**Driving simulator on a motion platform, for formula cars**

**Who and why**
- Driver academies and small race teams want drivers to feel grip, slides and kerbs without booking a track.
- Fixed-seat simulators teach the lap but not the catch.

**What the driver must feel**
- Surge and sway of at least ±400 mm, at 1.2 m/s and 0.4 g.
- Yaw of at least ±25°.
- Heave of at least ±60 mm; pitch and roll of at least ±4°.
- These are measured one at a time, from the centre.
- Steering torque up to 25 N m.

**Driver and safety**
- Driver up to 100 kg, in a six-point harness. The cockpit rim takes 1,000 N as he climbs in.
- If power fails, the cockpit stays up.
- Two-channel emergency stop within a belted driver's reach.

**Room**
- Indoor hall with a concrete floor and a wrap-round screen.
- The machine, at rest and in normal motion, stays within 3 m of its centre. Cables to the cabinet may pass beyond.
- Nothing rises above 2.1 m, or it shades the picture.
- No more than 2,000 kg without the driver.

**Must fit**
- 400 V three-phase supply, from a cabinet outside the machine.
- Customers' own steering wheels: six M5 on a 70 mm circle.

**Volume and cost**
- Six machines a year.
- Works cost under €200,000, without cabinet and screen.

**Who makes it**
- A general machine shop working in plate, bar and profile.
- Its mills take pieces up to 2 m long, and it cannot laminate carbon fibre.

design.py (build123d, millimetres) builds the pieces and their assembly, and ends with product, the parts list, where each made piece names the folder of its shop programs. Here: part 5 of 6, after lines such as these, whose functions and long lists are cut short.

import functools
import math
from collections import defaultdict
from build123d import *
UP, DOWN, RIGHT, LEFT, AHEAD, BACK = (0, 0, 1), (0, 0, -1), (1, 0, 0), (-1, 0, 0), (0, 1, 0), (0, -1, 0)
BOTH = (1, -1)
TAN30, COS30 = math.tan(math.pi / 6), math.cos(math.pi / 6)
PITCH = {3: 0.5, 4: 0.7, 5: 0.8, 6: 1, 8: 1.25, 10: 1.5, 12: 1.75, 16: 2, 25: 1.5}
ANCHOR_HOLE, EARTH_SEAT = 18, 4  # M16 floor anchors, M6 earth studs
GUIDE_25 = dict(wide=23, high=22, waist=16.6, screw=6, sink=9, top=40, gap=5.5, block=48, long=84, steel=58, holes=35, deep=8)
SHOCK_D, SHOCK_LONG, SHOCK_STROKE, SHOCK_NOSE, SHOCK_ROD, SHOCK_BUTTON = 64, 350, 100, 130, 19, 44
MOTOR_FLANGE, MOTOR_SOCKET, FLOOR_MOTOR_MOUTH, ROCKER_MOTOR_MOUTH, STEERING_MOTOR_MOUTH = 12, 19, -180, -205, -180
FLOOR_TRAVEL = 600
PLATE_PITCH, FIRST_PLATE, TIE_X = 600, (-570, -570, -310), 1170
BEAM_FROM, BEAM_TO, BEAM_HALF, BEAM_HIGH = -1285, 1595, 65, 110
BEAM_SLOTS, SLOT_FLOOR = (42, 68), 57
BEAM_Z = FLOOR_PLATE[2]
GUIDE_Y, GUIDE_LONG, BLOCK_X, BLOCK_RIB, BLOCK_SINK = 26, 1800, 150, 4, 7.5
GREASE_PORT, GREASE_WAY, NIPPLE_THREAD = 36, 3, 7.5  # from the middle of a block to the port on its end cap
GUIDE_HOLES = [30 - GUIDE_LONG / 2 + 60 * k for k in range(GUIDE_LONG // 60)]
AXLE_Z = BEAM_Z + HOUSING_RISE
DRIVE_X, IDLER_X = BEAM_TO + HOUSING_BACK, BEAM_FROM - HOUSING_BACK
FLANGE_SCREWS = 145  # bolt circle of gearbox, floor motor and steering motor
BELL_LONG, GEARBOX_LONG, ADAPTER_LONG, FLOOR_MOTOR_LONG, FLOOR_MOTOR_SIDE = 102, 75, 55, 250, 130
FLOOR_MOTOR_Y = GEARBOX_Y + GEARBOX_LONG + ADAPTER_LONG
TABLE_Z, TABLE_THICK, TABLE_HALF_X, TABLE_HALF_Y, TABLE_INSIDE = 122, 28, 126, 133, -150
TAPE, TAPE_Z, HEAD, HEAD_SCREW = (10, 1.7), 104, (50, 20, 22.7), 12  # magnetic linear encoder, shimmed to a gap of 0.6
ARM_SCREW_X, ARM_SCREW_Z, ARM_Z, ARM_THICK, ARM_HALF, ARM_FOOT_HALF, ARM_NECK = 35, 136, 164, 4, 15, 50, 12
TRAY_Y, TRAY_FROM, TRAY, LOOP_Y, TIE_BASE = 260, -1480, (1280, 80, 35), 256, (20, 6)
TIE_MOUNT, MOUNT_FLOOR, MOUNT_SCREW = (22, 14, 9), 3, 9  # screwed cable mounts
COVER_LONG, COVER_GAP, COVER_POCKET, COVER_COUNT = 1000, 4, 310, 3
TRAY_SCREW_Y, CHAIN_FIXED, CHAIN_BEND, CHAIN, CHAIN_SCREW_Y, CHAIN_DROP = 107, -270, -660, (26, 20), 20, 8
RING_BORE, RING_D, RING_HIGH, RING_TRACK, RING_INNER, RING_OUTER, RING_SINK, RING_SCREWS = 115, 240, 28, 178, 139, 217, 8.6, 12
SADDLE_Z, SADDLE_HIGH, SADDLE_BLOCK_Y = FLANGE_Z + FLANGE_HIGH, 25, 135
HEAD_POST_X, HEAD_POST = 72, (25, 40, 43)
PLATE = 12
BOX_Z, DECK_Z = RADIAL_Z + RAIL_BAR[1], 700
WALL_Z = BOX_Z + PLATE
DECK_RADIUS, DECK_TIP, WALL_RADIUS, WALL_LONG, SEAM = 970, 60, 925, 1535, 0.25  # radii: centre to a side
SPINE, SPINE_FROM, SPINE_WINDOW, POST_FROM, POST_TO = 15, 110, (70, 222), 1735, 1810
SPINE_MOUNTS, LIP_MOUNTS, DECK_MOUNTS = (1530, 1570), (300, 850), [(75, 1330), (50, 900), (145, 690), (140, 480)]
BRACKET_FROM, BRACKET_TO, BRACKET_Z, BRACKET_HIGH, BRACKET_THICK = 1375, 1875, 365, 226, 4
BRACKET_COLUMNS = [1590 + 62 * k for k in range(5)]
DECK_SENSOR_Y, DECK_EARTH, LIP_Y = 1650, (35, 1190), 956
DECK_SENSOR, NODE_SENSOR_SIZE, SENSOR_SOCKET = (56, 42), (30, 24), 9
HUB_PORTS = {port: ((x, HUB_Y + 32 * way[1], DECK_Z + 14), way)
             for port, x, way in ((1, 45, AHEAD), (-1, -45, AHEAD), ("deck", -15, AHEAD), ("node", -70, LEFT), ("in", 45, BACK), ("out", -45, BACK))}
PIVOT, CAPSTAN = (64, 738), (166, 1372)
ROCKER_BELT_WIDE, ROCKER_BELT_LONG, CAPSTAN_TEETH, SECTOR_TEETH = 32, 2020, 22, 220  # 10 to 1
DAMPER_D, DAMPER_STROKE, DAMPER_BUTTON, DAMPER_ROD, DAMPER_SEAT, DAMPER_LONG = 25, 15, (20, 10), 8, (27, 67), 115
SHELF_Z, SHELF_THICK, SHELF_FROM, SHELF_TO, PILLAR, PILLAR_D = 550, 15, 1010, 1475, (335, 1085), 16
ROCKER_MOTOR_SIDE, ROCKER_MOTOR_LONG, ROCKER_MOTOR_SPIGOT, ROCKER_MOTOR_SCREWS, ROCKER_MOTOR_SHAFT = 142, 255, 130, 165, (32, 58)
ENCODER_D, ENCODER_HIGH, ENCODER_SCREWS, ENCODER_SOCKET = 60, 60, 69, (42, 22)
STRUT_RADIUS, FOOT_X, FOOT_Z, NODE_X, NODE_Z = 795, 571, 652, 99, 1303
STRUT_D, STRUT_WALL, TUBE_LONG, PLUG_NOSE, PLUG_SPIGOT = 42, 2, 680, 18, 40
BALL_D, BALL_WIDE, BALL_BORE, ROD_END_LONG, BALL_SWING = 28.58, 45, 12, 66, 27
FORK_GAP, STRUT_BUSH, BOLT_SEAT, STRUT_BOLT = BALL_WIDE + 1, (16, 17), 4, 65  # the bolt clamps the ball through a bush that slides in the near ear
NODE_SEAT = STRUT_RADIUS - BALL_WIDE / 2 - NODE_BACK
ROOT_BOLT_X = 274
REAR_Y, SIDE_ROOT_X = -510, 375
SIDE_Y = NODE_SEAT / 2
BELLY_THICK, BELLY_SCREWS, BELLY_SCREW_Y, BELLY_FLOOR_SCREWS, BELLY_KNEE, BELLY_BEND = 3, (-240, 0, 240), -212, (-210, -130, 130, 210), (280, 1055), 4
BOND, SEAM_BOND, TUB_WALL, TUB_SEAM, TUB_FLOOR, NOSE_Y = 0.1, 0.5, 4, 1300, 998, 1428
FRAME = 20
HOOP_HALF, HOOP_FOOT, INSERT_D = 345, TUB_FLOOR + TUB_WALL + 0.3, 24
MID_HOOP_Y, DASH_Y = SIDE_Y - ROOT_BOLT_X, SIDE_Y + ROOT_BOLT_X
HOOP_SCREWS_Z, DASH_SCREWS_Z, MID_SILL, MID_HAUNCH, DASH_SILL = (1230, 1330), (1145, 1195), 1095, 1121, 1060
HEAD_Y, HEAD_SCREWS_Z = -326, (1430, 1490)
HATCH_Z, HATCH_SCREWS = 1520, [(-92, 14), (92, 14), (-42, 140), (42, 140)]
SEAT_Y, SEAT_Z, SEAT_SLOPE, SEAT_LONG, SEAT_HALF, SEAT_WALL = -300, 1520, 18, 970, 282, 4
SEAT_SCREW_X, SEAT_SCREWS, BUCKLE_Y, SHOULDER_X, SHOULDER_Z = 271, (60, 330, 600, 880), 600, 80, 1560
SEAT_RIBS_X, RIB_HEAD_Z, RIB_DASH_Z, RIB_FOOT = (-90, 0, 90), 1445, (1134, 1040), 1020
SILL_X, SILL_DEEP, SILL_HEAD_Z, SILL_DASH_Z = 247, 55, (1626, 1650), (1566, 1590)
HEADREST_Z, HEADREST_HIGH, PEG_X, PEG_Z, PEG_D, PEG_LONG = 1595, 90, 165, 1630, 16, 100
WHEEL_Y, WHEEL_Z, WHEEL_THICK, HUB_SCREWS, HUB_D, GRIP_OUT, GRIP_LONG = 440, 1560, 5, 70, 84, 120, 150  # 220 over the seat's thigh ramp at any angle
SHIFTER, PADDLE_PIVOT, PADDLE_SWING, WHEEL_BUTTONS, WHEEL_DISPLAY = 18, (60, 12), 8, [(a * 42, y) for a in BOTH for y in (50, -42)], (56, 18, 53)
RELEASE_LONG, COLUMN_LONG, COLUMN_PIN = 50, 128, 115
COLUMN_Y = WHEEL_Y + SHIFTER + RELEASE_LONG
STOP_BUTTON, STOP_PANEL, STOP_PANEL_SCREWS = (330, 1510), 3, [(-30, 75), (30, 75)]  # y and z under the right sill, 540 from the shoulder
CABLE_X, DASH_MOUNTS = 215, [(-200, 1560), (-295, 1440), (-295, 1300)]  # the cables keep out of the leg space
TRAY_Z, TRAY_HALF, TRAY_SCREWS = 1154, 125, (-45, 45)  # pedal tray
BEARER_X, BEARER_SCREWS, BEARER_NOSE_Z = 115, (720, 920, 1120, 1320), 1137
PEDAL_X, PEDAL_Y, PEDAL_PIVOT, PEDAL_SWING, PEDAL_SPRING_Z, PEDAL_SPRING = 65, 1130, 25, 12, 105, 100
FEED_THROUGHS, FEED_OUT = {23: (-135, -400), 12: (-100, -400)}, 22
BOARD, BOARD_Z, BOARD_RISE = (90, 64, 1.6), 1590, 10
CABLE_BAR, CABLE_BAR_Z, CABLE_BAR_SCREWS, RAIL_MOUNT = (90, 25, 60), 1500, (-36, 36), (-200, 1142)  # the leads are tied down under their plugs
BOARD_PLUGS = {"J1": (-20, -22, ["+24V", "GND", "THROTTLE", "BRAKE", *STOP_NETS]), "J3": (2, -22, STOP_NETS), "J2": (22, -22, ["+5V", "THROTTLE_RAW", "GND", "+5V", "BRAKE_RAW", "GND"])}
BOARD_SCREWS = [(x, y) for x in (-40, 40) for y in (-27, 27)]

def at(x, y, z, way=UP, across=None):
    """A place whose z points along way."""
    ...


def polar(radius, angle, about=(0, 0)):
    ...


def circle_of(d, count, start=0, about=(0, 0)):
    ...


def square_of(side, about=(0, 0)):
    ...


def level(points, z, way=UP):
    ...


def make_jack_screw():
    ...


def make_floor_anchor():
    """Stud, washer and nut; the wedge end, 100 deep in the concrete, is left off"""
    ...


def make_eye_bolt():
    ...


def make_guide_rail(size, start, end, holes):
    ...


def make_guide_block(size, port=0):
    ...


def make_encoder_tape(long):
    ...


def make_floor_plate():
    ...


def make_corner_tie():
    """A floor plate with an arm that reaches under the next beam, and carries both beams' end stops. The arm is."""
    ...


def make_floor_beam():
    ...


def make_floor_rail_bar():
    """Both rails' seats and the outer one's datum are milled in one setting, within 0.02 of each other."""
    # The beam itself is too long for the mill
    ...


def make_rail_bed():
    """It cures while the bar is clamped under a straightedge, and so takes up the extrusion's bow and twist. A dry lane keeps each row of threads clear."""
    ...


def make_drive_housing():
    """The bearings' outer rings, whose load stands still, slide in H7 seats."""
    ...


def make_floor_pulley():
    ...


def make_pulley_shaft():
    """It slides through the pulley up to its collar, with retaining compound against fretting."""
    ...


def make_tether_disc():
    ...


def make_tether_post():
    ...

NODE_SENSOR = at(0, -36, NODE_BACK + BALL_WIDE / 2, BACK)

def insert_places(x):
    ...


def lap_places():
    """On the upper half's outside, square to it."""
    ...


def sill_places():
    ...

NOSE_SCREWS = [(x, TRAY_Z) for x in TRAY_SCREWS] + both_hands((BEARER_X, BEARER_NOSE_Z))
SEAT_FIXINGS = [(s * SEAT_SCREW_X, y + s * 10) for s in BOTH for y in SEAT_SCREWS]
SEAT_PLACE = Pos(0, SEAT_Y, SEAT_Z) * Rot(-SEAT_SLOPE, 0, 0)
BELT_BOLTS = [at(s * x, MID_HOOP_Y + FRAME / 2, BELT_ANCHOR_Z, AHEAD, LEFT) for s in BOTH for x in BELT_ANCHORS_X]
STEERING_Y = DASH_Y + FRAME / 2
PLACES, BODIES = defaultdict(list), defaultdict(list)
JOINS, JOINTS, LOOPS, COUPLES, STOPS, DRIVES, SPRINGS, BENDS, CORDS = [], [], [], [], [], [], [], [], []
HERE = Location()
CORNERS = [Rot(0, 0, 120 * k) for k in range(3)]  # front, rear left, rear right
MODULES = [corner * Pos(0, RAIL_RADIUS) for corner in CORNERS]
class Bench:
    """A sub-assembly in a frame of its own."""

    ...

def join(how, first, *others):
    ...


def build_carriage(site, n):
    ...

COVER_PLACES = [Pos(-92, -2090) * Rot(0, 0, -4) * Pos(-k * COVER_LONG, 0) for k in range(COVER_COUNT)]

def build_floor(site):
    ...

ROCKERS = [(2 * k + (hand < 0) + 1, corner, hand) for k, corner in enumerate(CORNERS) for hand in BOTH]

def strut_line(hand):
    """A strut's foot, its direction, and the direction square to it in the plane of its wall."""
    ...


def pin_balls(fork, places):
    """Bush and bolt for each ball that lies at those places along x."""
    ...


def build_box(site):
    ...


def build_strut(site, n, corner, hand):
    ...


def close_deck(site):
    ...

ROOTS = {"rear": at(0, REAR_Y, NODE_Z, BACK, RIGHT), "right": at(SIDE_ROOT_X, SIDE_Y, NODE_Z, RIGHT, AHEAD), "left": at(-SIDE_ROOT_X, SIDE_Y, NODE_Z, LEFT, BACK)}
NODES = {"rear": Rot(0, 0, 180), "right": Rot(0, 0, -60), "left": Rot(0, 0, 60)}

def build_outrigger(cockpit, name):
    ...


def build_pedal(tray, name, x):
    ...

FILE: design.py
def build_steering(cockpit):
    seat = at(0, STEERING_Y, WHEEL_Z, BACK, LEFT)
    motor = cockpit.step([cockpit.copy("Steering motor", seat), cockpit.copy("Steering motor rotor", seat, "wheel")], AHEAD, 100)
    cockpit.within(seat).screw(8, 30, level(circle_of(FLANGE_SCREWS, 4, 45), FRAME))
    column = cockpit.within(at(0, COLUMN_Y, WHEEL_Z, AHEAD, RIGHT), "wheel")
    shaft = column.put("Steering column", way=DOWN, travel=60)
    join("press", column.put("Dowel 8x40", at(-20, 0, COLUMN_PIN, RIGHT), RIGHT, 60), shaft, motor[1])  # m6 in H7, with retaining compound
    stub = cockpit.within(at(0, COLUMN_Y, WHEEL_Z, BACK, RIGHT), "wheel")
    stub.put("Quick release stub", travel=60)
    stub.put_all("Screw M5x16", level(circle_of(HUB_SCREWS, 6), 6), travel=60, slip=(0, 300, 0))
    cockpit.within(seat).joint("steering", "hinge", "cockpit", "wheel", UP, 180)
    DRIVES.append({"joint": "steering", "by": motor, "rated": 12, "peak": 30, "speed": 1500})


def build_wheel(cockpit):
    """It comes off by hand, to let the driver in and out."""
    wheel = cockpit.aside(at(0, WHEEL_Y, WHEEL_Z, BACK, RIGHT), "wheel")
    wheel.put("Quick release hub", Pos(0, 0, WHEEL_Y - COLUMN_Y))
    pivots = {f"{name} paddle": at(s * PADDLE_PIVOT[0], 0, -SHIFTER - PADDLE_PIVOT[1], UP, (s, 0, 0)) for name, s in (("upshift", 1), ("downshift", -1))}
    module, *paddles = wheel.step([wheel.copy("Shift module"), *(wheel.copy("Shift paddle", place, joint) for joint, place in pivots.items())])
    for (joint, place), paddle in zip(pivots.items(), paddles):
        wheel.within(place).joint(joint, "hinge", "wheel", joint, BACK, range=[0, PADDLE_SWING], holds_by="hand")
        STOPS.extend({"joint": joint, "at": angle, "between": [paddle, module]} for angle in (0, PADDLE_SWING))
    plate = wheel.put("Steering wheel plate", travel=60)
    wheel.screw(5, 30, level(circle_of(HUB_SCREWS, 6), WHEEL_THICK))
    for s in BOTH:
        join("glue", wheel.put("Steering wheel grip", at(s * GRIP_OUT, 0, WHEEL_THICK / 2, UP, (s, 0, 0)), (s, 0, 0), 50), plate)
    cockpit.mount("steering wheel", wheel, BACK, 60, (0, 0, 300))


def build_sills(frame):
    frame.put_all("Sill rail", [at(s * SILL_X, 0, TUB_SEAM, RIGHT, AHEAD) for s in BOTH])
    frame.screw(8, 30, [at(s * SILL_X, HEAD_Y - PLATE / 2, z, BACK) for s in BOTH for z in SILL_HEAD_Z])
    frame.screw(8, 40, [at(s * SILL_X, STEERING_Y, z, AHEAD) for s in BOTH for z in SILL_DASH_Z])
    panel = frame.within(at(SILL_X + FRAME / 2 + STOP_PANEL, *STOP_BUTTON, LEFT, BACK))
    station = panel.aside()
    station.put("Stop button panel")
    station.put("Emergency stop button", Pos(0, 0, STOP_PANEL))
    station.put("Emergency stop contacts", Pos(0, 0, STOP_PANEL), DOWN)
    panel.mount("stop station", station, DOWN, 120)
    panel.screw(4, 12, level(STOP_PANEL_SCREWS, 0, DOWN))


BOARD_PLACE = at(0, HEAD_Y - PLATE / 2, BOARD_Z, BACK, RIGHT)


def build_cockpit(site):
    cockpit = site.aside(body="cockpit")
    seam = Pos(0, 0, TUB_SEAM)

    def across(y):
        return at(0, y, TUB_SEAM, BACK, RIGHT)

    frame = cockpit.aside()
    frame.put("Mid hoop", across(MID_HOOP_Y))
    for s in BOTH:
        frame.put("Seat rail", at(s * ROOT_BOLT_X, 0, TUB_SEAM, RIGHT, AHEAD), travel=500)
        frame.screw(10, 40, [at(s * (ROOT_BOLT_X - FRAME / 2), MID_HOOP_Y, z, (-s, 0, 0)) for z in HOOP_SCREWS_Z])
    frame.put("Dash hoop", across(DASH_Y), AHEAD)
    frame.screw(10, 40, [at(s * ROOT_BOLT_X, STEERING_Y, z, AHEAD) for s in BOTH for z in DASH_SCREWS_Z])
    head = frame.put("Head bulkhead", at(0, HEAD_Y, TUB_SEAM, AHEAD, LEFT))
    for s in BOTH:
        frame.screw(6, 30, [at(s * (ROOT_BOLT_X + FRAME / 2), HEAD_Y, z, (s, 0, 0)) for z in HEAD_SCREWS_Z])
    board = frame.within(BOARD_PLACE)
    board.put_all("Standoff", level(BOARD_SCREWS, 0), travel=30)
    board.put("Interface board", Pos(0, 0, BOARD_RISE), travel=60)
    board.screw(3, 6, level(BOARD_SCREWS, BOARD_RISE + BOARD[2]))
    board.put("Cable bar", Pos(0, CABLE_BAR_Z - BOARD_Z), travel=60)
    frame.screw(6, 25, [at(x, HEAD_Y + PLATE / 2, CABLE_BAR_Z, AHEAD) for x in CABLE_BAR_SCREWS])
    frame.put_all("Seat rib", [at(x, 0, TUB_SEAM, RIGHT, AHEAD) for x in SEAT_RIBS_X], travel=800)
    frame.screw(6, 25, [at(x, HEAD_Y - PLATE / 2, RIB_HEAD_Z, BACK) for x in SEAT_RIBS_X])
    frame.screw(6, 30, [at(x, STEERING_Y, z, AHEAD) for x in SEAT_RIBS_X for z in RIB_DASH_Z])
    frame.put_all("Tray bearer", [at(s * BEARER_X, 0, TRAY_Z - PLATE / 2, RIGHT, AHEAD) for s in BOTH], AHEAD)
    frame.screw(6, 30, [at(s * BEARER_X, DASH_Y - FRAME / 2, z, BACK) for s in BOTH for z in RIB_DASH_Z])
    frame.put("Pedal tray", Pos(0, STEERING_Y, TRAY_Z), AHEAD)
    frame.screw(6, 30, [at(x, DASH_Y - FRAME / 2, TRAY_Z, BACK) for x in TRAY_SCREWS])
    frame.screw(6, 25, [at(s * BEARER_X, y, TRAY_Z + PLATE / 2) for s in BOTH for y in BEARER_SCREWS])
    build_pedal(frame, "throttle", PEDAL_X)
    build_pedal(frame, "brake", -PEDAL_X)
    wire_cockpit(frame)
    seat = frame.within(SEAT_PLACE)
    frame.put("Seat", SEAT_PLACE, travel=600)
    seat.put_all("Seat sleeve", level(SEAT_FIXINGS, SEAT_WALL), travel=20)
    seat.screw(6, 16, level(SEAT_FIXINGS, SEAT_WALL + 1))
    seat.lay("Harness", HERE, "threaded")  # soft webbing, led through the seat by hand
    frame.screw(10, 25, [bolt * Pos(0, 0, 3) for bolt in BELT_BOLTS])
    frame.screw(8, 16, [at(s * SHOULDER_X, HEAD_Y + PLATE / 2 + 3, SHOULDER_Z, AHEAD) for s in BOTH], slip=(0, 0, 400))
    pegs = frame.put_all("Headrest peg", [at(s * PEG_X, HEAD_Y + PLATE / 2, PEG_Z, AHEAD) for s in BOTH], AHEAD)
    frame.screw(6, 25, [at(s * PEG_X, HEAD_Y - PLATE / 2, PEG_Z, BACK) for s in BOTH])
    build_steering(frame)
    build_sills(frame)

    lower, laps = cockpit.put("Lower tub", seam), [cockpit.within(seam * place) for place in lap_places()]
    join("press", lower, *(lap.put("Tub nut", Pos(0, 0, -TUB_WALL), travel=20) for lap in laps))  # heat-set, and left proud to bear the upper half
    for size, point in FEED_THROUGHS.items():
        cockpit.put(f"Feed-through M{size}", Pos(*point, TUB_FLOOR), DOWN, 60)
        cockpit.put(f"Feed-through nut M{size}", Pos(*point, TUB_FLOOR + TUB_WALL), travel=400)
    cockpit.mount("cockpit frame", frame, travel=500)
    cockpit.put("Rear bulkhead", across(REAR_Y + PLATE / 2), BACK)
    cockpit.put("Nose bulkhead", across(NOSE_Y + PLATE / 2), AHEAD)
    cockpit.screw(6, 25, [at(x, NOSE_Y + PLATE, z, AHEAD) for x, z in NOSE_SCREWS])
    for s in BOTH:
        places = [seam * p for p in insert_places(HOOP_HALF) if p.position.X * s > 0]
        join("glue", lower, cockpit.put_all("Tub insert", places, (s, 0, 0), 60)[-1])
    for name in ROOTS:
        build_outrigger(cockpit, name)
    cockpit.put("Belly pan", Pos(0, SIDE_Y, TUB_FLOOR), DOWN)
    cockpit.screw(6, 20, [at(x, y, TUB_FLOOR - BELLY_THICK, DOWN) for x in BELLY_FLOOR_SCREWS for y in (MID_HOOP_Y, DASH_Y)])
    for s in BOTH:
        cockpit.screw(6, 16, [at(s * (SIDE_ROOT_X + PLATE + BELLY_THICK), SIDE_Y + y, NODE_Z + BELLY_SCREW_Y, (s, 0, 0)) for y in BELLY_SCREWS])
    cockpit.put("Upper tub", seam, travel=550)  # with it, the sill rails and the pegs off, the seat tips forward and lifts out
    for lap in laps:
        lap.screw(4, 10, [HERE])
    cockpit.put_all("Seat sleeve", [seam * place for place in sill_places()], travel=20)
    cockpit.screw(6, 16, [seam * place * Pos(0, 0, 1) for place in sill_places()])
    hatch = cockpit.within(at(0, REAR_Y, HATCH_Z, BACK, RIGHT))
    hatch.put("Hatch", travel=40)
    hatch.screw(4, 10, level(HATCH_SCREWS, 2))
    join("glue", head, cockpit.put("Head pad", at(0, HEAD_Y + PLATE / 2, HEADREST_Z + HEADREST_HIGH + 1, AHEAD, LEFT), AHEAD, 100))
    join("press", cockpit.put("Headrest", Pos(0, HEAD_Y + PLATE / 2, HEADREST_Z), AHEAD, PEG_LONG + 10), *pegs)
    build_wheel(cockpit)
    site.mount("cockpit", cockpit, travel=600)
    for place in NODES.values():
        pin_balls(site.within(place * Pos(0, STRUT_RADIUS, NODE_Z), "cockpit"), (NODE_X, -NODE_X))


# ================================================================ wiring
# The cabinet stands outside the product. Its rails: 400 V three-phase, 63 A, to ten servo drives with safe torque off (30 A peak each);
# 24 V, 15 A, to nine brakes (0.9 A, fused at 2 A each); 24 V, fused at 1.6 A, to the sensors and the interface board, which makes 5 V, 30 mA, for the pedals.
# Each motor: one hybrid cable from its drive, with phases, earth, brake pair and encoder pair (Floor motors, three pairs of rocker motors, Steering).
# Six linear encoders: one cable each to the safety terminals (Rail encoders).
# Six rocker encoders and six accelerometers: drops to three distributors on the deck, on one CAN trunk in the Cockpit umbilical.
# Floor rails, box and cockpit: each has an earth stud with a 4 mm2 conductor of its own from the cabinet.
# Threads and joint faces are masked for anodising, so the earth goes on metal to metal: through the box's plates; from floor plate through toe clamps,
# beams and corner ties to the trays; from the rear root plate through bulkhead and seat rails to hoops, sills, pedal tray and side outriggers.
# Pedals and the two-channel stop button: to the interface board, and on in the Cockpit umbilical. The stop channels cut all drives' torque and drop the brakes.
# Ports, slots and floor belts are open: the room's door switch must lie in the same stop channels.
HARNESSES = []
COLOURS = ["brown", "blue", "white", "green", "yellow", "grey", "pink", "red"]
SERVO = ("orange 4x1.5 screened robot cable, hybrid", 12, [("U", "black 1.5 mm2", 9.5), ("PE", "green-yellow 1.5 mm2", 0), ("W", "grey 1.5 mm2", 9.5), ("V", "brown 1.5 mm2", 9.5),  # M23 power insert
                                                           ("BR+", "red 0.75 mm2", 0.9), ("BR-", "blue 0.75 mm2", 0.9), ("DSL+", "white 0.34 mm2", 0.15), ("DSL-", "violet 0.34 mm2", 0.15)])
STEERING = (SERVO[0].replace("orange", "black"), *SERVO[1:])
FLOOR_SERVO = (SERVO[0].replace("1.5", "2.5"), 13.5, [(net, core.replace("1.5", "2.5"), amps) for net, core, amps in SERVO[2]])


def signal_cable(kind, d, nets, amps, colours=COLOURS):
    return kind, d, [(net, colour, amps if net[0] == "+" or net == "GND" else 0.02) for net, colour in zip(nets, colours)]


SCALE = signal_cable("8x0.14 screened robot cable", 5.5, ["+24V", "GND", "CLK+", "CLK-", "DATA+", "DATA-", "A", "B"], 0.06)
TRUNK = signal_cable("grey 4x0.34 screened robot cable, twisted pairs", 6, ["+24V", "GND", "CAN_H", "CAN_L"], 0.6)
DROP = signal_cable("4x0.14 screened robot cable, twisted pairs", 4.4, ["+24V", "GND", "CAN_H", "CAN_L"], 0.05)
CONTROLS = signal_cable("8x0.25 screened robot cable", 6.8, BOARD_PLUGS["J1"][2], 0.05)
CAN_M12, CAN_M8 = (2, 3, 4, 5), (1, 3, 2, 4)  # CiA 303-1: supply, return, CAN_H, CAN_L
SENSOR_M8 = (1, 4, 3)  # IEC 61076-2-104: supply, signal, return
PLUG_LONG = {"M23": 64, "M12": 40, "M8": 30, "ferrule": 5, "ring": 11, "open": 0}


def bundle(*cables):
    return cables[0][1] if len(cables) == 1 else 1.2 * math.sqrt(sum(cable[1] ** 2 for cable in cables))


class Loom:
    """A harness. Each free length is that of a smooth curve from one end or hold, through the points given, to the next."""

    def __init__(self, name, after=None):
        self.sheet, self.spots = {"name": name, **({"after": after} if after else {}), "ends": {}, "holds": {}, "runs": [], "wires": [], "cables": []}, {}
        HARNESSES.append(self.sheet)

    def end(self, name, bench, mouth, out, by="open", on=None, **more):
        self.sheet["ends"][name] = {**({"on": on} if on else {}), "by": by, "at": bench.point(*mouth), "out": bench.way(out), **more}
        self.spots[name] = Vector(bench.point(*mouth)) + Vector(bench.way(out)) * PLUG_LONG[by.split()[0]], Vector(bench.way(out))
        return name

    def board(self, ref):
        self.sheet["ends"][ref] = {"board": "Interface board-1", "ref": ref}
        self.spots[ref] = (BOARD_PLACE * Pos(*BOARD_PLUGS[ref][:2], BOARD_RISE + 12)).position, Vector(BACK)
        return ref

    def hold(self, bench, point, along, **by):
        name, along = f"hold {len(self.sheet['holds']) + 1}", bench.way(tuple(Vector(along).normalized()))
        self.sheet["holds"][name] = {**by, "at": bench.point(*point), "along": along}
        self.spots[name] = Vector(bench.point(*point)), Vector(along)
        return name

    def tie(self, bench, point, along, d, on, up=UP, slide=False, slip=(0, 0, 700)):
        """A tie base, stuck on a copy, with a bundle of diameter d tied to it."""
        base = bench.within(at(*point, up, along))
        copy, = bench.step([base.copy("Tie base")], tuple(-Vector(along)) if slide else up, 60 if slide else 30, slip)
        join("glue", copy, on)
        return self.hold(base, (0, 0, TIE_BASE[1] + d / 2 + 0.3), RIGHT, tie=copy)

    def screwed(self, bench, point, along, d, up=UP, long=12, slip=None):
        """A tie mount on a screw, for a bundle that is shaken, hangs or carries 400 V."""
        base = bench.within(at(*point, up, along))
        copy, = bench.step([base.copy("Tie mount")], up, 15, slip)
        bench.screw(4, long, [at(*point, up, along) * Pos(0, 0, MOUNT_FLOOR)], slip=slip)
        return self.hold(base, (0, 0, TIE_MOUNT[2] + d / 2 + 0.3), RIGHT, tie=copy)

    def over_edge(self, bench, point, along, d, up=UP):
        """An edge mount, where a bundle passes through a plate; the point lies on the far face."""
        base = bench.within(at(*point, up, along))
        copy = base.put("Edge mount", way=RIGHT, travel=30)
        base.screw(4, 12, [at(MOUNT_FLOOR, 0, -MOUNT_SCREW, RIGHT)])
        return self.hold(base, (-TIE_MOUNT[1] / 2, 0, TIE_MOUNT[2] + d / 2 + 0.3), RIGHT, tie=copy)

    def earth(self, name, stud, supply):
        """A protective conductor to the earth stud that stands on that bench's origin; it leaves along x."""
        self.sheet["wires"].append(["PE", supply, f"{name}.1", "4 mm2 green-yellow flex"])
        return self.end(name, stud, (0, 0, EARTH_SEAT), RIGHT, "ring M6", stud.put("Earth stud", travel=30), row=stud.way(UP))

    def turn_round(self, hold):
        self.spots[hold] = self.spots[hold][0], -self.spots[hold][1]

    def run(self, first, *rest, **more):
        via, points = [first], []
        for item in rest:
            if not isinstance(item, str):
                points.append(item)
                continue
            (start, leaving), (end, arriving) = self.spots[via[-1]], self.spots[item]
            curve = Spline(start, *map(Vector, points), end, tangents=(leaving, -arriving if item in self.sheet["ends"] else arriving), tangent_scalars=(1, 1))
            via += [math.ceil(curve.length + 0.5), *points, item]
            points = []
        self.sheet["runs"].append({"via": via, **more})

    def cable(self, cable, start, end, tag="", pins=(1, 1)):
        """pins: at each end the first of a row, or a standard socket's pin for each core."""
        kind, d, cores = cable
        near, far = (range(pin, pin + len(cores)) if isinstance(pin, int) else pin for pin in pins)
        self.sheet["cables"].append({"kind": kind, "d": d, "from": start, "to": end, "cores": [
            [net if net in ("+24V", "GND", "PE") else f"{tag} {net}".strip(), str(a), str(b), colour, amps] for a, b, (net, colour, amps) in zip(near, far, cores)]})


def through_cover(site, loom, name, y, z):
    """From the cabinet through the floor covers, to a breakout at the rear drive."""
    fork = loom.hold(site.within(COVER_PLACES[0]), (2, y, z), RIGHT)
    loom.run(loom.end(name, site.within(COVER_PLACES[-1]), (COVER_GAP - COVER_LONG, y, z), RIGHT), fork, **{"in": "Floor cover-2"})  # it runs through all three
    return fork


def wire_floor_motors(site):
    """One cable ends at the rear drive. Two pass under it, and follow the right and the left rail to the front drives."""
    loom, d = Loom("Floor motors"), FLOOR_SERVO[1]
    modules = front, left, right = [site.within(place) for place in MODULES]
    fork, low = through_cover(site, loom, "drives", -11, 20), d / 2 + 1
    plugs = [loom.end(f"floor motor {n}", module, (DRIVE_X + FLOOR_MOTOR_SIDE / 2 + MOTOR_SOCKET, FLOOR_MOTOR_Y - FLOOR_MOTOR_MOUTH, AXLE_Z), BACK, "M23 8", f"Floor motor-{n}")
             for n, module in enumerate(modules, 1)]

    def lying(module, *points):
        return [module.point(x, y, low) for x, y in points]

    def ties(module, n, plate, along):
        return [loom.tie(module, (FIRST_PLATE[n - 1] + (plate - 1) * PLATE_PITCH - 50, 104, BEAM_Z), along, d, f"Floor plate-{3 * n - 3 + plate}"),
                *(loom.tie(module, (x, 165, BEAM_Z + 2), along, d, f"Cable tray-{n}") for x in (-230, -800, -1400))]

    loom.run(fork, plugs[2])
    loom.run(fork, *lying(right, (1775, 195), (DRIVE_X, 228), (1200, 230), (600, 160)), *ties(right, 3, 2, LEFT), right.point(-1500, 165, 34),
             *lying(front, (1840, 0), (1830, 135)), plugs[0])
    loom.run(fork, *lying(right, (1770, 175), (DRIVE_X, 195), (1570, 110), (1578, -55)), left.point(-1510, 165, 27), *ties(left, 2, 3, RIGHT)[::-1],
             *lying(left, (1000, 170), (DRIVE_X, 195), (1750, 225)), left.point(1765, 310, 45), plugs[1])
    loom.run(fork, *lying(right, (1770, 185), (DRIVE_X, 211), (1250, 170)), right.point(1020, 112, 19),
             loom.earth("floor earth", right.within(Pos(FIRST_PLATE[2] + 2 * PLATE_PITCH, TRAY_SCREW_Y, BEAM_Z)), "drives.25"))
    for n, plug in enumerate(plugs, 1):
        loom.cable(FLOOR_SERVO, "drives", plug, f"F{n}", (8 * n - 7, 1))

def wire_floor(site):
    """The encoders' loom follows the rails round, with a branch through each energy chain."""
    wire_floor_motors(site)
    scales, rails = Loom("Rail encoders"), []
    signal = through_cover(site, scales, "terminals", 16, 15)
    for k, n in enumerate((3, 1, 2)):
        module, left = site.within(MODULES[n - 1]), 2 - k
        p = module.point
        ties = [scales.tie(module, (x, BEAM_HALF, BEAM_Z + sum(BEAM_SLOTS) / 2), LEFT, bundle(*[SCALE] * 2 * (left + (x > 0))), f"Floor beam-{n}", AHEAD)
                for x in (1350, 800, 250, -280, -750, -1250) if left or x > 0]
        scales.run(signal, *[p(1690, -115, 10), p(1795, 0, 10)][:2 * k], p(1765, 98, 10), p(DRIVE_X, 105, 10), p(1540, 100, 40), *ties, cover="ties")
        signal = ties[-1]
        fixed = scales.tie(module, (CHAIN_FIXED, LOOP_Y, 2), LEFT, 11, f"Cable tray-{n}")
        scales.run(ties[2], p(60, 150, 60), p(-130, LOOP_Y - 15, 35), fixed, cover="ties")
        rails.append((n, k, module, fixed))
    for n, k, module, fixed in sorted(rails):
        build_carriage(site, n)
        p, middle = module.point, (ARM_Z - ARM_THICK - CHAIN_DROP + 2) / 2
        moving = scales.screwed(module.within(body=f"carriage {n}"), (0, LOOP_Y, ARM_Z - ARM_THICK), LEFT, 11, DOWN, 8, (300, 0, 0))
        scales.turn_round(moving)
        scales.run(fixed, *(p(x, LOOP_Y, z) for x, z in (polar(middle - 12, a, (CHAIN_BEND, middle)) for a in range(270, 80, -45))), p(CHAIN_BEND / 2, LOOP_Y, 2 * middle - 12), moving, chain=True)
        heads = (scales.end(f"floor head {n}", module, (HEAD[0] / 2 + 10, TABLE_HALF_Y - HEAD_POST[2] - 10, TAPE_Z), RIGHT, "M8 8", f"Linear encoder head-{n}", keyed="lead length"),
                 scales.end(f"radial head {n}", module, (HEAD_POST_X, HEAD[0] / 2 + 10, SADDLE_Z + SADDLE_HIGH + HEAD_POST[2] + 10), AHEAD, "M8 8", f"Linear encoder head-{n + 3}", keyed="lead length"))
        scales.run(moving, p(140, 165, 112), heads[0])
        scales.run(moving, p(140, 262, 158), p(220, 205, 180), p(175, 140, 215), heads[1])
        for i, head in enumerate(heads):
            scales.cable(SCALE, "terminals", head, f"E{2 * n - 1 + i}", (16 * k + 8 * i + 1, 1))


ROCKER_LOOMS = [Loom(f"{corner} rocker motors") for corner in ("Front", "Left", "Right")]
SPINE_TIES = {}


def tie_under_spine(third, k):
    """A corner's second motor is fed through its spine; the right corner's pair passes the left spine too."""
    for pair, y, cables in [(k, SPINE_MOUNTS[0], 1)] + [(2, SPINE_MOUNTS[1], 2)] * (k == 1):
        SPINE_TIES[pair, k] = ROCKER_LOOMS[pair].over_edge(third, (-SPINE / 2, y, WALL_Z + SPINE_WINDOW[1]), LEFT, bundle(*[SERVO] * cables), DOWN)


def umbilical(site, loom, strand, d, cover):
    """One of four strands that lie side by side in a loop on the floor, and fan out as they rise to the bracket."""
    wall, side, fan = site.within(Rot(0, 0, 60), "box"), 23 * strand, 55 * strand
    holds = [loom.hold(wall, (-x, WALL_RADIUS + BRACKET_THICK + d / 2 + 0.5, BRACKET_Z + 7 + 38 * strand), RIGHT, tie="Cable bracket-1") for x in (BRACKET_COLUMNS[-1], BRACKET_COLUMNS[0])]
    low = round(d / 2 + 1)
    loom.run(loom.end("cabinet", site, (-2430, side - 2335, low), (0.96, 0.28, 0)), [-2180, side - 2205, low + 8], [-1920 - side, -1980, low + 42], [-1580 - 1.3 * side, -1700, low],
             [-1350 - side, -1370, low], [-1440 - side, -1000, low], [-1750, -870 - side, low], [-2020 + fan, -1120, low], [-2060 + fan, -1390, 130],
             [-1950 + 1.5 * side, -1400, 300 + 38 * strand], *holds, cover=cover)
    return holds


def wire_box(site):
    """Pairs of motor cables run from the bracket along the lower lips to the far corners. Returns the step that waits for the cockpit."""
    box = site.within(body="box")
    left, rear, corner = box.within(Rot(0, 0, 60)), box.within(Rot(0, 0, 180)), box.within(CORNERS[1])
    forks, plugs = {k: umbilical(site, ROCKER_LOOMS[k], strand, bundle(SERVO, SERVO), "ties")[1] for strand, k in enumerate((0, 2, 1))}, {}
    for n, place, hand in ROCKERS:
        loom, mouth = ROCKER_LOOMS[(n - 1) // 2], polar(ROCKER_MOTOR_SIDE / 2 + MOTOR_SOCKET, 90 + 30 * hand, (hand * CAPSTAN[0], CAPSTAN[1]))
        plugs[n] = loom.end(f"rocker motor {n}", box.within(place), (*mouth, SHELF_Z + ROCKER_MOTOR_MOUTH), UP, "M23 8", f"Rocker motor-{n}", keyed="numbered sleeves")
        loom.cable(SERVO, "cabinet", plugs[n], f"R{n}", (1 if hand > 0 else 9, 1))
    loom = ROCKER_LOOMS[1]
    loom.run(forks[1], left.point(-1400, 965, 490), left.point(-1270, 940, 535), left.point(-1205, 865, 510), plugs[3])
    loom.run(forks[1], left.point(-1420, 985, 470), left.point(-1280, 945, 490), left.point(-1265, 850, 495), SPINE_TIES[1, 1], corner.point(-85, 1500, 490), plugs[4])
    leads = ([forks[0], left.point(-1300, 990, 350), left.point(-1050, 970, 310)],
             [forks[2], left.point(-1440, 985, 420), left.point(-1300, 945, 445), left.point(-1305, 850, 480), SPINE_TIES[2, 1], rear.point(1275, 880, 480), rear.point(1205, 975, 430),
              rear.point(1050, 975, 330)])
    for wall, s, lead, near, far, k in ((left, 1, leads[0], 2, 1, 0), (rear, -1, leads[1], 5, 6, 2)):
        loom = ROCKER_LOOMS[k]
        ties = [loom.screwed(wall, (s * x, LIP_Y, WALL_Z), (s, 0, 0), bundle(SERVO, SERVO)) for x in sorted(hand * along for hand in BOTH for along in LIP_MOUNTS)]
        loom.run(*lead, *ties[:2], wall.point(0, 980, WALL_Z + 18), *ties[2:], cover="ties")
        loom.run(ties[-1], wall.point(s * 1040, 965, 380), wall.point(s * 1165, 955, 490), wall.point(s * 1195, 875, 510), plugs[near])
        if s > 0:
            loom.turn_round(SPINE_TIES[k, k])
        loom.run(ties[-1], wall.point(s * 1090, 985, 360), wall.point(s * 1235, 970, 455), wall.point(s * 1268, 870, 495), SPINE_TIES[k, k],
                 box.within(CORNERS[k]).point(s * 85, 1500, 490), plugs[far])

    loom = Loom("Cockpit umbilical")
    entry, fork = umbilical(site, loom, 3, bundle(SERVO, TRUNK, CONTROLS) + 2, "sleeve")
    ties = [loom.screwed(corner, (x, y, DECK_Z), BACK, bundle(SERVO, CONTROLS) + 4) for x, y in DECK_MOUNTS]
    loom.run(fork, left.point(-1460, 1000, 545), left.point(-1390, 1015, 700), left.point(-1340, 930, 800), left.point(-1260, 810, 750), *ties, cover="sleeve")
    steering, controls = (loom.end(name, site, (*FEED_THROUGHS[d], TUB_FLOOR - FEED_OUT), DOWN, f"M{d} 8", f"Feed-through M{d}-1") for name, d in (("steering", 23), ("controls", 12)))
    loom.run(ties[-1], corner.point(110, 200, DECK_Z + 16), corner.point(-80, 100, DECK_Z + 16), corner.point(-245, 215, DECK_Z + 60), steering, cover="sleeve")
    loom.run(ties[-1], corner.point(100, 225, DECK_Z + 16), corner.point(-70, 135, DECK_Z + 16), corner.point(-255, 215, DECK_Z + 100), controls)
    loom.run(ties[0], loom.earth("box earth", corner.within(at(*DECK_EARTH, DECK_Z, UP, AHEAD)), "cabinet.21"))
    stud = site.aside(ROOTS["rear"] * at(BELLY_SCREWS[0], BELLY_SCREW_Y, PLATE, UP, BACK), "cockpit")
    loom.run(ties[-1], corner.point(90, 300, DECK_Z + 14), corner.point(-60, 250, DECK_Z + 30), corner.point(-250, 350, DECK_Z + 130), loom.earth("cockpit earth", stud, "cabinet.22"))

    right = box.within(CORNERS[2])  # the sensor trunk hangs under the deck's rear edge
    trunk = loom.end("sensor trunk", right, *HUB_PORTS["in"], "M12 5", "Sensor distributor-3")
    eaves = [loom.tie(rear, (x, WALL_RADIUS, DECK_Z - 28), LEFT, TRUNK[1], f"Wall-{4 if x > 0 else 5}", AHEAD, slip=(0, 300, 0)) for x in (1250, 110, -110, -1300)]
    ties = [loom.screwed(right, (x, y, DECK_Z), BACK, TRUNK[1]) for x, y in DECK_MOUNTS]
    loom.run(entry, left.point(-1760, 950, 535), left.point(-1700, 938, 605), left.point(-1640, 890, 625), rear.point(1480, 945, 640), eaves[0], rear.point(700, 934, 605), *eaves[1:3],
             rear.point(-720, 934, 600), eaves[3], rear.point(-1400, 985, 685), rear.point(-1420, 940, 722), right.point(30, 1500, DECK_Z + 25), *ties,
             right.point(130, 310, DECK_Z + 10), right.point(80, 265, DECK_Z + 10), trunk)
    loom.cable(STEERING, "cabinet", steering, "S")
    loom.cable(CONTROLS, "cabinet", controls, pins=(9, 1))
    loom.cable(TRUNK, "cabinet", trunk, pins=(17, CAN_M12))
    return stud.steps


def wire_deck(site):
    for k, place in enumerate(CORNERS):
        deck, plate, hub = site.within(place, "box"), f"Deck plate-{k + 1}", f"Sensor distributor-{k + 1}"

        def drop(name, port, cable=DROP):
            lead = Loom(name)
            lead.end("port", deck, *HUB_PORTS[port], "M12 5", hub, keyed="any port serves")
            lead.cable(cable, "port", "unit", pins=(CAN_M12, CAN_M8 if port in ("deck", "node") else CAN_M12))
            return lead

        for n, _, hand in ROCKERS[2 * k:2 * k + 2]:
            loom = drop(f"Rocker encoder {n}", hand)
            loom.run("port", loom.end("unit", deck, (hand * PIVOT[0], PIVOT[1] - ENCODER_SOCKET[0], DECK_Z + ENCODER_SOCKET[1]), BACK, "M12 5", f"Rocker encoder-{n}"))
        loom = drop(f"Deck accelerometer {k + 1}", "deck")
        loom.run("port", *(loom.tie(deck, (-20, y, DECK_Z), AHEAD, DROP[1], plate) for y in (620, 1000, 1430)), deck.point(-15, 1560, DECK_Z + 30), deck.point(-5, 1615, DECK_Z + 108),
                 loom.end("unit", deck, (0, DECK_SENSOR_Y, DECK_Z + DECK_SENSOR[1] + SENSOR_SOCKET), UP, "M8 4", f"Deck accelerometer-{k + 1}"))
        loom, side = drop(f"Node accelerometer {k + 1}", "node"), deck.within(Rot(0, 0, 60))
        mouth = (at(0, NODE_SEAT, NODE_Z, AHEAD, LEFT) * NODE_SENSOR * Pos(0, 0, NODE_SENSOR_SIZE[1] + SENSOR_SOCKET)).position
        way = [loom.tie(side, (225, 440, DECK_Z), (-0.4, 1, 0), DROP[1], plate)]
        if k == 2:  # the right node's lead hangs free; the others climb a strut
            way += [side.point(60, 660, DECK_Z + 25), side.point(-90, 800, DECK_Z + 190), side.point(-25, 800, DECK_Z + 390)]
        else:
            n, _, hand = ROCKERS[2 + k]
            foot, along, _ = strut_line(hand)
            way += [loom.tie(side, (-hand * 300, 590, DECK_Z), (-hand * COS30, 0.5, 0), DROP[1], "Deck plate-2"), side.point(-hand * 470, 635, DECK_Z + 35), side.point(-hand * 515, 725, DECK_Z + 70),
                    *(loom.hold(side, foot + along * up - Vector(0, (STRUT_D + DROP[1]) / 2 + 0.3), along, tie=f"Strut tube-{n}") for up in (260, 390, 520)),
                    side.point(-hand * 190, 768, 1105), side.point(-hand * 50, 785, 1060)]  # a loop under the node pays out as the strut leans over
        loom.run("port", *way, loom.end("unit", side, tuple(mouth), DOWN, "M8 4", f"Node accelerometer-{(k + 2) % 3 + 1}"))
        if k != 1:
            loom = drop(f"Sensor trunk from distributor {k + 1}", "out", TRUNK)
            loom.run("port", side.point(0, 160, DECK_Z + 5), loom.end("unit", site.within(CORNERS[(k + 1) % 3]), *HUB_PORTS["in"], "M12 5", f"Sensor distributor-{(k + 1) % 3 + 1}"))


def wire_cockpit(site):
    """The motor's cable runs along the left of the floor and up behind the dash hoop, the signals along the right."""
    inside, d = TUB_FLOOR + FEED_OUT, SERVO[1]
    loom = Loom("Steering", "@cockpit frame")
    motor = loom.end("motor", site, (-FLOOR_MOTOR_SIDE / 2 - MOTOR_SOCKET, STEERING_Y - STEERING_MOTOR_MOUTH, WHEEL_Z), BACK, "M23 8", "Steering motor-1")
    sills = loom.screwed(site, (-CABLE_X, MID_HOOP_Y, MID_HAUNCH), AHEAD, d), loom.over_edge(site, (-CABLE_X, STEERING_Y, DASH_SILL), AHEAD, d)
    dash = [loom.screwed(site, (x, STEERING_Y, z), way, d, AHEAD) for (x, z), way in zip(DASH_MOUNTS, (RIGHT, UP, UP))]
    loom.run(loom.end("floor", site, (*FEED_THROUGHS[23], inside), UP, "M23 8", "Feed-through M23-1"), [-150, -310, 1175], [-195, -100, 1145], *sills,
             [-222, 712, 1110], [-255, 712, 1195], dash[2], dash[1], [-268, 675, 1533], dash[0], [-109, 700, WHEEL_Z], motor)
    loom.cable(STEERING, "floor", motor, "S")

    def under_plug(ref, way, d):
        return loom.screwed(site, (BOARD_PLUGS[ref][0], HEAD_Y - PLATE / 2 - CABLE_BAR[2], CABLE_BAR_Z), way, d, BACK)

    loom = Loom("Cockpit trunk", "@cockpit frame")
    loom.run(loom.end("floor", site, (*FEED_THROUGHS[12], inside), UP, "M12 8", "Feed-through M12-1"), under_plug("J1", UP, CONTROLS[1]), loom.board("J1"))
    loom.cable(CONTROLS, "floor", "J1")

    loom = Loom("Controls", "@cockpit frame")
    side = loom.screwed(site, (ROOT_BOLT_X - FRAME / 2, *RAIL_MOUNT), AHEAD, 10, LEFT)
    mid, dash = loom.screwed(site, (CABLE_X, MID_HOOP_Y, MID_HAUNCH), AHEAD, 10), loom.tie(site, (CABLE_X, DASH_Y, DASH_SILL), AHEAD, 10, "Dash hoop-1", slide=True)
    fork = loom.hold(site, (18, -405, 1435), DOWN)
    loom.run(loom.board("J2"), under_plug("J2", DOWN, 7), fork)
    loom.run(loom.board("J3"), under_plug("J3", DOWN, 4), fork)
    loom.run(fork, [130, -370, 1240], side, mid, dash, cover="braid")
    for name, x, pin in (("throttle", PEDAL_X, 1), ("brake", -PEDAL_X, 4)):
        end = loom.end(name, site, (x, PEDAL_Y + 50 + PEDAL_SPRING, TRAY_Z + PLATE / 2 + 60), AHEAD, "M8 3", f"{name.capitalize()} pedal base-1", keyed="lead length")
        loom.run(dash, [155, 780, 1045], [250, 950, 1115], [165, 1200, 1195], [(x + 150) / 2, 1362 - x / 4, 1220], end)  # with slack for the pedal's furthest setting
        loom.cable(signal_cable("3x0.14 screened cable", 4, BOARD_PLUGS["J2"][2][pin - 1:pin + 2], 0.015, ("brown", "black", "blue")), "J2", end, pins=(pin, SENSOR_M8))
    y, z = STOP_BUTTON
    stop = loom.end("stop", site, (SILL_X + FRAME / 2 + 47, y, z), RIGHT, "ferrule", "Emergency stop contacts-1", row=list(UP), pitch=8)
    rail = loom.tie(site, (ROOT_BOLT_X + FRAME / 2, y, 1285), UP, 6, "Seat rail-1", RIGHT, slip=(300, 0, 0))
    loom.run(mid, [245, 220, 1100], [296, y - 10, 1140], rail, [335, y, 1460], stop, cover="braid")
    loom.sheet["wires"] += [[net, f"J3.{k}", f"stop.{k}", f"AWG22 {COLOURS[k + 3]}", 0.02] for k, net in enumerate(BOARD_PLUGS["J3"][2], 1)]


def lay_out():
    site = Bench(HERE, "floor")
    build_floor(site)
    wire_floor(site)
    build_box(site)
    close_deck(site)
    wire_deck(site)
    earth_cockpit = wire_box(site)
    for rocker in ROCKERS:
        build_strut(site, *rocker)
    build_cockpit(site)
    site.steps += earth_cockpit
    return site.steps


# ================================================================ bill of materials
AL6061, AL6063, AL7075, AL5052, S235, ALLOY = "aluminium 6061-T6", "aluminium 6063-T6", "aluminium 7075-T6", "aluminium 5052-H32", "mild steel S235", "alloy steel 42CrMo4"
BLACK, GREY, BRIGHT, ZINC = "black anodised", "dark grey paint", "aluminium", "zinc steel"


def thread(m, start, end, male=False, pitch=None):
    return {"male": male, "d": m, "pitch": pitch or PITCH[m], "from": list(start), "to": list(end)}


def threads(m, points, start, end):
    return [thread(m, (*p, start), (*p, end)) for p in points]


def bought(name, material, finish, grams, screwed=None, **more):
    return {"bought": name, "material": material, "finish": finish, "grams": grams, **({"threads": screwed} if screwed else {}), **more}


def unit(name, pieces):
    return {piece: bought(name, *rest) for piece, rest in pieces.items()}


def stud(m, long):
    return [thread(m, (0, 0, 0), (0, 0, -long), True)]


def bill_of_materials():
    made = {
        (AL6061, BLACK): ["Drive housing", "Idler housing", "Housing cover", "Bearing cap", "Carriage base", "Belt clamp", "Carriage table", "Floor stop", "Saddle", "Saddle post", "Radial stop", "Bottom plate", "Deck plate", "Wall",
                          "Rib", "Spine", "Corner post", "Motor shelf", "Bearing cup", "Deck post", "Strut tube", "Root plate", "Outrigger spar", "Outrigger web", "Rear tip block",
                          "Side tip block", "Rear bulkhead", "Nose bulkhead", "Head bulkhead", "Mid hoop", "Dash hoop", "Seat rail", "Pedal tray", "Steering wheel plate", "Hatch", "Slot rim",
                          "Sheave yoke", "Stop fork", "Tail clamp", "Root strip", "Sill rail", "Seat rib", "Tray bearer", "Deck lid", "Root cleat", "Cable bar"],
        (AL6061, BRIGHT): ["Toe clamp", "Coupling housing", "Motor collar", "Guard plate", "Guard foot", "Idler drum", "Tether post", "Rib tie", "Cap strip", "Tub insert",
                           "Steering column", "Seam strap", "Headrest peg", "Floor rail bar"],
        (AL6063, BRIGHT): ["Floor beam"],
        (AL7075, BLACK): ["Rocker", "Clevis", "Node", "Side node cap"],
        (AL7075, BRIGHT): ["Strut plug", "Rear node cap"],
        (AL5052, GREY): ["Outrigger top panel", "Outrigger side panel", "Belly pan"],
        (AL5052, "yellow paint"): ["Stop button panel"],
        (S235, ZINC): ["Floor plate", "Corner tie", "Striker", "Pillar", "Idler spacer", "Pulley spacer"],
        (S235, "black paint"): ["Cable tray", "Cable bracket", "Tether disc", "Encoder arm"],
        (S235, "blackened steel"): ["Rail bar", "Pivot flange"],
        (ALLOY, "blackened steel"): ["Pulley shaft", "Idler axle", "Rocker shaft", "Capstan spindle", "Strut bush"],
        ("acetal (POM)", "light grey plastic"): ["Sheave", "Guide pulley"],
        ("acrylic", "#15171a plastic"): ["Port window"],
        ("ABS", "black plastic"): ["Upper tub", "Lower tub", "Seat"],
        ("PA12", "dark grey plastic"): ["Steering wheel grip"],
        ("foam", "black foam"): ["Headrest", "Head pad"],
        ("spring steel", "red paint"): ["Throttle spring", "Brake spring"],
        ("FR4", "green plastic"): ["Interface board"],
    }
    pieces = {name: {"folder": name.lower().replace(" ", "_"), "material": material, "finish": finish} for (material, finish), names in made.items() for name in names}
    pieces["Rear node cap"]["folder"] = pieces["Side node cap"]["folder"] = "node_cap"
    flange, steel, belt = circle_of(FLANGE_SCREWS, 4, 45), ("bearing steel", "ground steel"), ("rubber", "black rubber")
    chain = "energy chain 26 x 20, bend radius 65, with end brackets"
    return pieces | {name: {"bought": name.replace("Screw", "ISO4762"), "finish": "blackened steel"} for name in PLACES if name.startswith("Screw")} | {
        **{name: {"bought": name.replace("Dowel", "ISO2338")} for name in PLACES if name.startswith("Dowel")},
        "Tub nut": {"bought": "INSERT M4x5"},
        "Countersunk screw": {"bought": "ISO10642 M8x25", "finish": "blackened steel"},
        "Jack screw": {"bought": "ISO4026 M12x20", "finish": "blackened steel"},
        "Washer M5": {"bought": "ISO7089 M5"},
        "Lock nut": {"bought": "ISO4035 M16"},
        "Clinch stud": {"bought": "STUD M4x12"},
        "Chain nut": {"bought": "ISO10511 M4"},
        "Floor anchor": bought("wedge anchor M16 x 140 for concrete, with washer and nut", "steel", ZINC, 110),  # the mass of what stands above the concrete
        "Earth stud": bought("earth stud M6 with toothed collar that cuts through anodising, and lock nut", "steel", ZINC, 9, stud(6, 10)),
        "Bearing 6205 inner ring": {"bought": "BEARING 6205 2RS C3"},
        "Bearing 6205 outer ring": {"bought": "BEARING 6205 2RS C3"},
        **unit("sealed self-aligning spherical roller bearing BS2-2208, 40 x 80 x 28, 96 kN", {"Roller bearing inner ring": (*steel, 220), "Roller bearing outer ring": (*steel, 350)}),
        **{piece: entry for kind, end in (("Floor", "rear"), ("Radial", "front")) for piece, entry in unit(f"hydraulic shock absorber 64 with {end} flange, stroke 100, 3700 J a stroke", {
            f"{kind} shock absorber": ("steel", "blackened steel", 4300), f"{kind} shock plunger": ("steel", "steel", 650)}).items()},
        **unit("bolted crossed roller bearing 115 x 240 x 28, static 135 kN",
               {"Pivot bearing outer ring": (*steel, 3960), "Pivot bearing inner ring": (*steel, 2840, threads(8, circle_of(RING_INNER, RING_SCREWS), RING_HIGH, 0))}),
        **unit("profile rail and carriage 25, standard, greased from the top, 1800 long, 26.5 kN", {"Floor guide rail": (*steel, 5780), "Floor guide block": (*steel, 510, threads(6, square_of(35), 40, 32))}),
        **unit("profile rail and carriage 35, low, 1690 long, 49.5 kN", {"Radial guide rail": (*steel, 10650), "Radial guide block": (*steel, 1140, threads(8, square_of(50), 48, 36))}),
        **unit("AC servo motor 400 V 5 kW, 18 N m rated, 50 N m peak, absolute encoder, spring brake 24 V 20 N m",
               {"Floor motor": ("steel", "black paint", 12500), "Floor motor rotor": ("steel", "steel", 4500)}),
        **unit("low-backlash planetary gearbox 120 with clamp hub, 5:1, 195 N m rated, 310 N m peak",
               {"Gearbox case": ("steel", BRIGHT, 3600), "Gearbox adapter": ("aluminium", "black paint", 1600, threads(8, flange, ADAPTER_LONG, ADAPTER_LONG - 18)),
                "Gearbox output": ("steel", "steel", 2000), "Gearbox input": ("steel", "steel", 550)}),
        **unit("AC servo motor 400 V, 25 N m rated, 75 N m peak, 23-bit absolute encoder, spring brake 24 V 45 N m",
               {"Rocker motor": ("steel", "black paint", 16500), "Rocker motor rotor": ("steel", "steel", 6000, threads(12, [(0, 0)], ROCKER_MOTOR_SHAFT[1], ROCKER_MOTOR_SHAFT[1] - 28))}),
        **unit("direct-drive AC servo motor 400 V, 12 N m rated, 30 N m peak, absolute encoder, shaft 24 with cross hole 8",
               {"Steering motor": ("steel", "black paint", 8500, threads(8, flange, 0, -MOTOR_FLANGE)), "Steering motor rotor": ("steel", "steel", 2800)}),
        **unit("eccentric belt tension roller 60 x 34 on sealed ball bearings", {"Tension roller hub": ("steel", ZINC, 270), "Tension roller": ("aluminium", BRIGHT, 220)}),
        **unit("belt idler roller 80 x 34 on sealed ball bearings", {"Back roller hub": ("steel", ZINC, 270), "Back roller": ("aluminium", BRIGHT, 420)}),
        **unit("absolute hollow-shaft rotary encoder 60, bore 20 with clamp ring, stator coupling in its foot, 24 V CANopen", {"Rocker encoder": ("aluminium", BRIGHT, 350), "Rocker encoder hub": ("steel", "steel", 90)}),
        **unit("high-misalignment rod end M16, male, lined, bore 12, 23.2 kN",
               {"Rod end": ("zinc steel", ZINC, 130, [thread(16, (0, 0, ROD_END_LONG), (0, 0, 26), True)]), "Rod end ball": ("bearing steel", "chrome", 90)}),
        **unit("simulator throttle pedal with contactless Hall sensor, 5 V", {"Throttle pedal base": ("aluminium", "black paint", 750), "Throttle pedal": ("aluminium", "black paint", 350)}),
        **unit("simulator brake pedal with amplified load cell 3 kN, 5 V", {"Brake pedal base": ("aluminium", "black paint", 850), "Brake pedal": ("aluminium", "black paint", 350)}),
        **unit("compact emergency stop for a 22 hole, mushroom 40, two NC contacts 24 V",
               {"Emergency stop button": ("pa6", "red plastic", 28, [thread(22, (0, 0, -13), (0, 0, -0.5), True, 1.5)]),
                "Emergency stop contacts": ("pa6", "grey plastic", 32, [thread(22, (0, 0, -STOP_PANEL), (0, 0, -13), False, 1.5)])}),
        **unit("steering wheel quick release with ball lock, 6 x M5 on 70",
               {"Quick release stub": ("aluminium", "black paint", 160), "Quick release hub": ("aluminium", "black paint", 280, threads(5, circle_of(HUB_SCREWS, 6), RELEASE_LONG, RELEASE_LONG - 8))}),
        **unit("wireless paddle shift module with four buttons, gear display and its own cell", {"Shift module": ("aluminium", "black paint", 380), "Shift paddle": ("aluminium", "black paint", 60)}),
        **unit("floor cable protector 130 x 40 with hinged lid, 1000 long", {"Floor cover": (*belt, 5400), "Floor cover lid": ("PVC", "#c9bb2c plastic", 1350)}),
        "Floor belt": bought("timing belt AT10, 75 wide, steel cords, 6320 cut from the roll", *belt, 2750, flexible=True),
        "Rocker belt": bought(f"timing belt AT10, 32 wide, high-flex steel cords, {ROCKER_BELT_LONG} cut from the roll", *belt, 370, flexible=True),
        "Floor pulley": bought("timing pulley AT10, 32 teeth, 75 mm belt, bore 30, keyway", "steel", "steel", 4300),
        "Capstan": bought("timing pulley AT10, 22 teeth, 32 mm belt, bore 32, keyway", "steel", "steel", 1000),
        "Coupling hub": bought("keyless clamping ring hub of a backlash-free jaw coupling, size 28, 65 x 90, bore 25, axial screws, 320 N m peak", "steel", "steel", 780),
        "Coupling spider": bought("spider of a backlash-free jaw coupling, size 28, 98 Shore A, 320 N m peak", "TPU", "red plastic", 30),
        "Key 8x7x70": bought("parallel key DIN6885 A 8 x 7 x 70", "steel", "steel", 30),
        "Key 14x9x40": bought("parallel key DIN6885 A 14 x 9 x 40", "steel", "steel", 37),
        "Shaft nut": bought("self-locking shaft nut KM10, M50 x 1.5", "steel", "steel", 150, [thread(50, (0, 0, 0), (0, 0, 11), pitch=1.5)]),
        "Preload spring": bought("nested wave spring 66 x 78, free height 7, 2 kN at 4", "spring steel", "steel", 28),
        "Strut bolt": bought("ground shoulder bolt, shank 12 by 65, thread M10, 12.9", "steel", "blackened steel", 82, [thread(10, (0, 0, -STRUT_BOLT), (0, 0, -STRUT_BOLT - 16), True)]),
        "Pulley bolt": bought("shoulder screw 10 x 25, M8, ISO 7379, 12.9", "steel", "blackened steel", 30, [thread(8, (0, 0, -25), (0, 0, -38), True)]),
        "Rail bed": bought("filled epoxy levelling paste", "resin", "grey plastic", 510),
        "Low head screw": bought("low head socket cap screw DIN 7984 M8 x 20, 10.9", "steel", "blackened steel", 11, stud(8, 20)),
        "Grease nipple": bought("45 degree cone grease nipple DIN 71412, M6", ZINC, ZINC, 6.1, stud(6, 5.5)),
        "Eye bolt": bought("eye bolt DIN 580 M8", "steel", ZINC, 50, stud(8, 13)),
        "Stop pad": bought("hardened rest pad 25 x 8, stud M8 x 7", "steel", "blackened steel", 33, stud(8, 7)),
        **unit("hydraulic shock absorber M25 x 1.5 with lock nut, stroke 15, 120 J a stroke", {
            "Rocker shock absorber": ("steel", "blackened steel", 270, [thread(DAMPER_D, (0, 0, 2 - DAMPER_SEAT[0]), (0, 0, -DAMPER_SEAT[1]), True)]), "Rocker shock plunger": ("steel", "steel", 40)}),
        "Linear encoder head": bought("absolute magnetic linear encoder head, 24 V, serial and incremental", "aluminium", BRIGHT, 60),
        "Floor encoder tape": bought("self-adhesive absolute magnetic scale 10 x 1500", "stainless steel", "black plastic", 92),
        "Radial encoder tape": bought("self-adhesive absolute magnetic scale 10 x 950", "stainless steel", "black plastic", 59),
        "Deck accelerometer": bought("triaxial reference accelerometer 56, 24 V CANopen, stud M6", "aluminium", BRIGHT, 240, stud(6, 10)),
        "Node accelerometer": bought("triaxial accelerometer 30, 24 V CANopen, stud M6", "aluminium", "black paint", 45, stud(6, 10)),
        "Sensor distributor": bought("passive CAN distributor, six M12 ports, 24 V 4 A, switchable terminator", "pa6", "black plastic", 190),
        "Energy chain": bought(chain, "pa6", "black plastic", 300, flexible=True),
        "Chain end bracket": bought(chain, "pa6", "black plastic", 14),
        "Window tape": bought("double-sided acrylic foam tape 12 x 1", "foam", "black foam", 12),
        "Seat sleeve": bought("flanged compression limiter for M6, 8 x 4, flange 15", "steel", ZINC, 2),
        "Tie base": bought("self-adhesive cable tie base 20 x 20", "pa6", "black plastic", 2),
        "Tie mount": bought("screw-on cable tie mount 22 x 14 for M4", "pa6", "black plastic", 2),
        "Edge mount": bought("right-angle screw-on cable tie mount for M4", "pa6", "black plastic", 3),
        "Harness": bought("six-point racing harness with rotary buckle and bolt-in end plates", "fabric", "dark grey fabric", 1700),
        **{piece: entry for d in FEED_THROUGHS for piece, entry in unit(f"panel feed-through M{d}, 8 pins, with nut", {
            f"Feed-through M{d}": ("brass", "nickel", 4 * d, [thread(d, (0, 0, FEED_OUT), (0, 0, 0), True, 1)]),
            f"Feed-through nut M{d}": ("brass", "nickel", d // 3, [thread(d, (0, 0, 0), (0, 0, 4), False, 1)])}).items()},
        "Standoff": bought("brass board pillar M3, 10 high, with stud", "brass", "brass", 2, stud(3, 6) + threads(3, [(0, 0)], BOARD_RISE, BOARD_RISE - 7)),
    }


def placed(name, piece):
    return [place * piece for place in PLACES[name]]


if __name__ == "__main__":
    order = lay_out()
    assembly = Compound(children=[
        *placed("Floor plate", make_floor_plate()),  # Floor plate
        *placed("Jack screw", make_jack_screw()),  # Jack screw
        *placed("Floor anchor", make_floor_anchor()),  # Floor anchor
        *placed("Corner tie", make_corner_tie()),  # Corner tie
        *placed("Tether disc", make_tether_disc()),  # Tether disc
        *placed("Tether post", make_tether_post()),  # Tether post
        *placed("Eye bolt", make_eye_bolt()),  # Eye bolt
        *placed("Floor beam", make_floor_beam()),  # Floor beam
        *placed("Rail bed", make_rail_bed()),  # Rail bed
        *placed("Floor rail bar", make_floor_rail_bar()),  # Floor rail bar
        *placed("Floor guide rail", make_guide_rail(GUIDE_25, -GUIDE_LONG / 2, GUIDE_LONG / 2, GUIDE_HOLES)),  # Floor guide rail
        *placed("Floor guide block", make_guide_block(GUIDE_25, GREASE_PORT)),  # Floor guide block
        *placed("Floor encoder tape", make_encoder_tape(2 * (FLOOR_TRAVEL + SHOCK_STROKE + HEAD[0]))),  # Floor encoder tape
        *placed("Drive housing", make_drive_housing()),  # Drive housing
        *placed("Floor pulley", make_floor_pulley()),  # Floor pulley
        *placed("Pulley shaft", make_pulley_shaft()),  # Pulley shaft
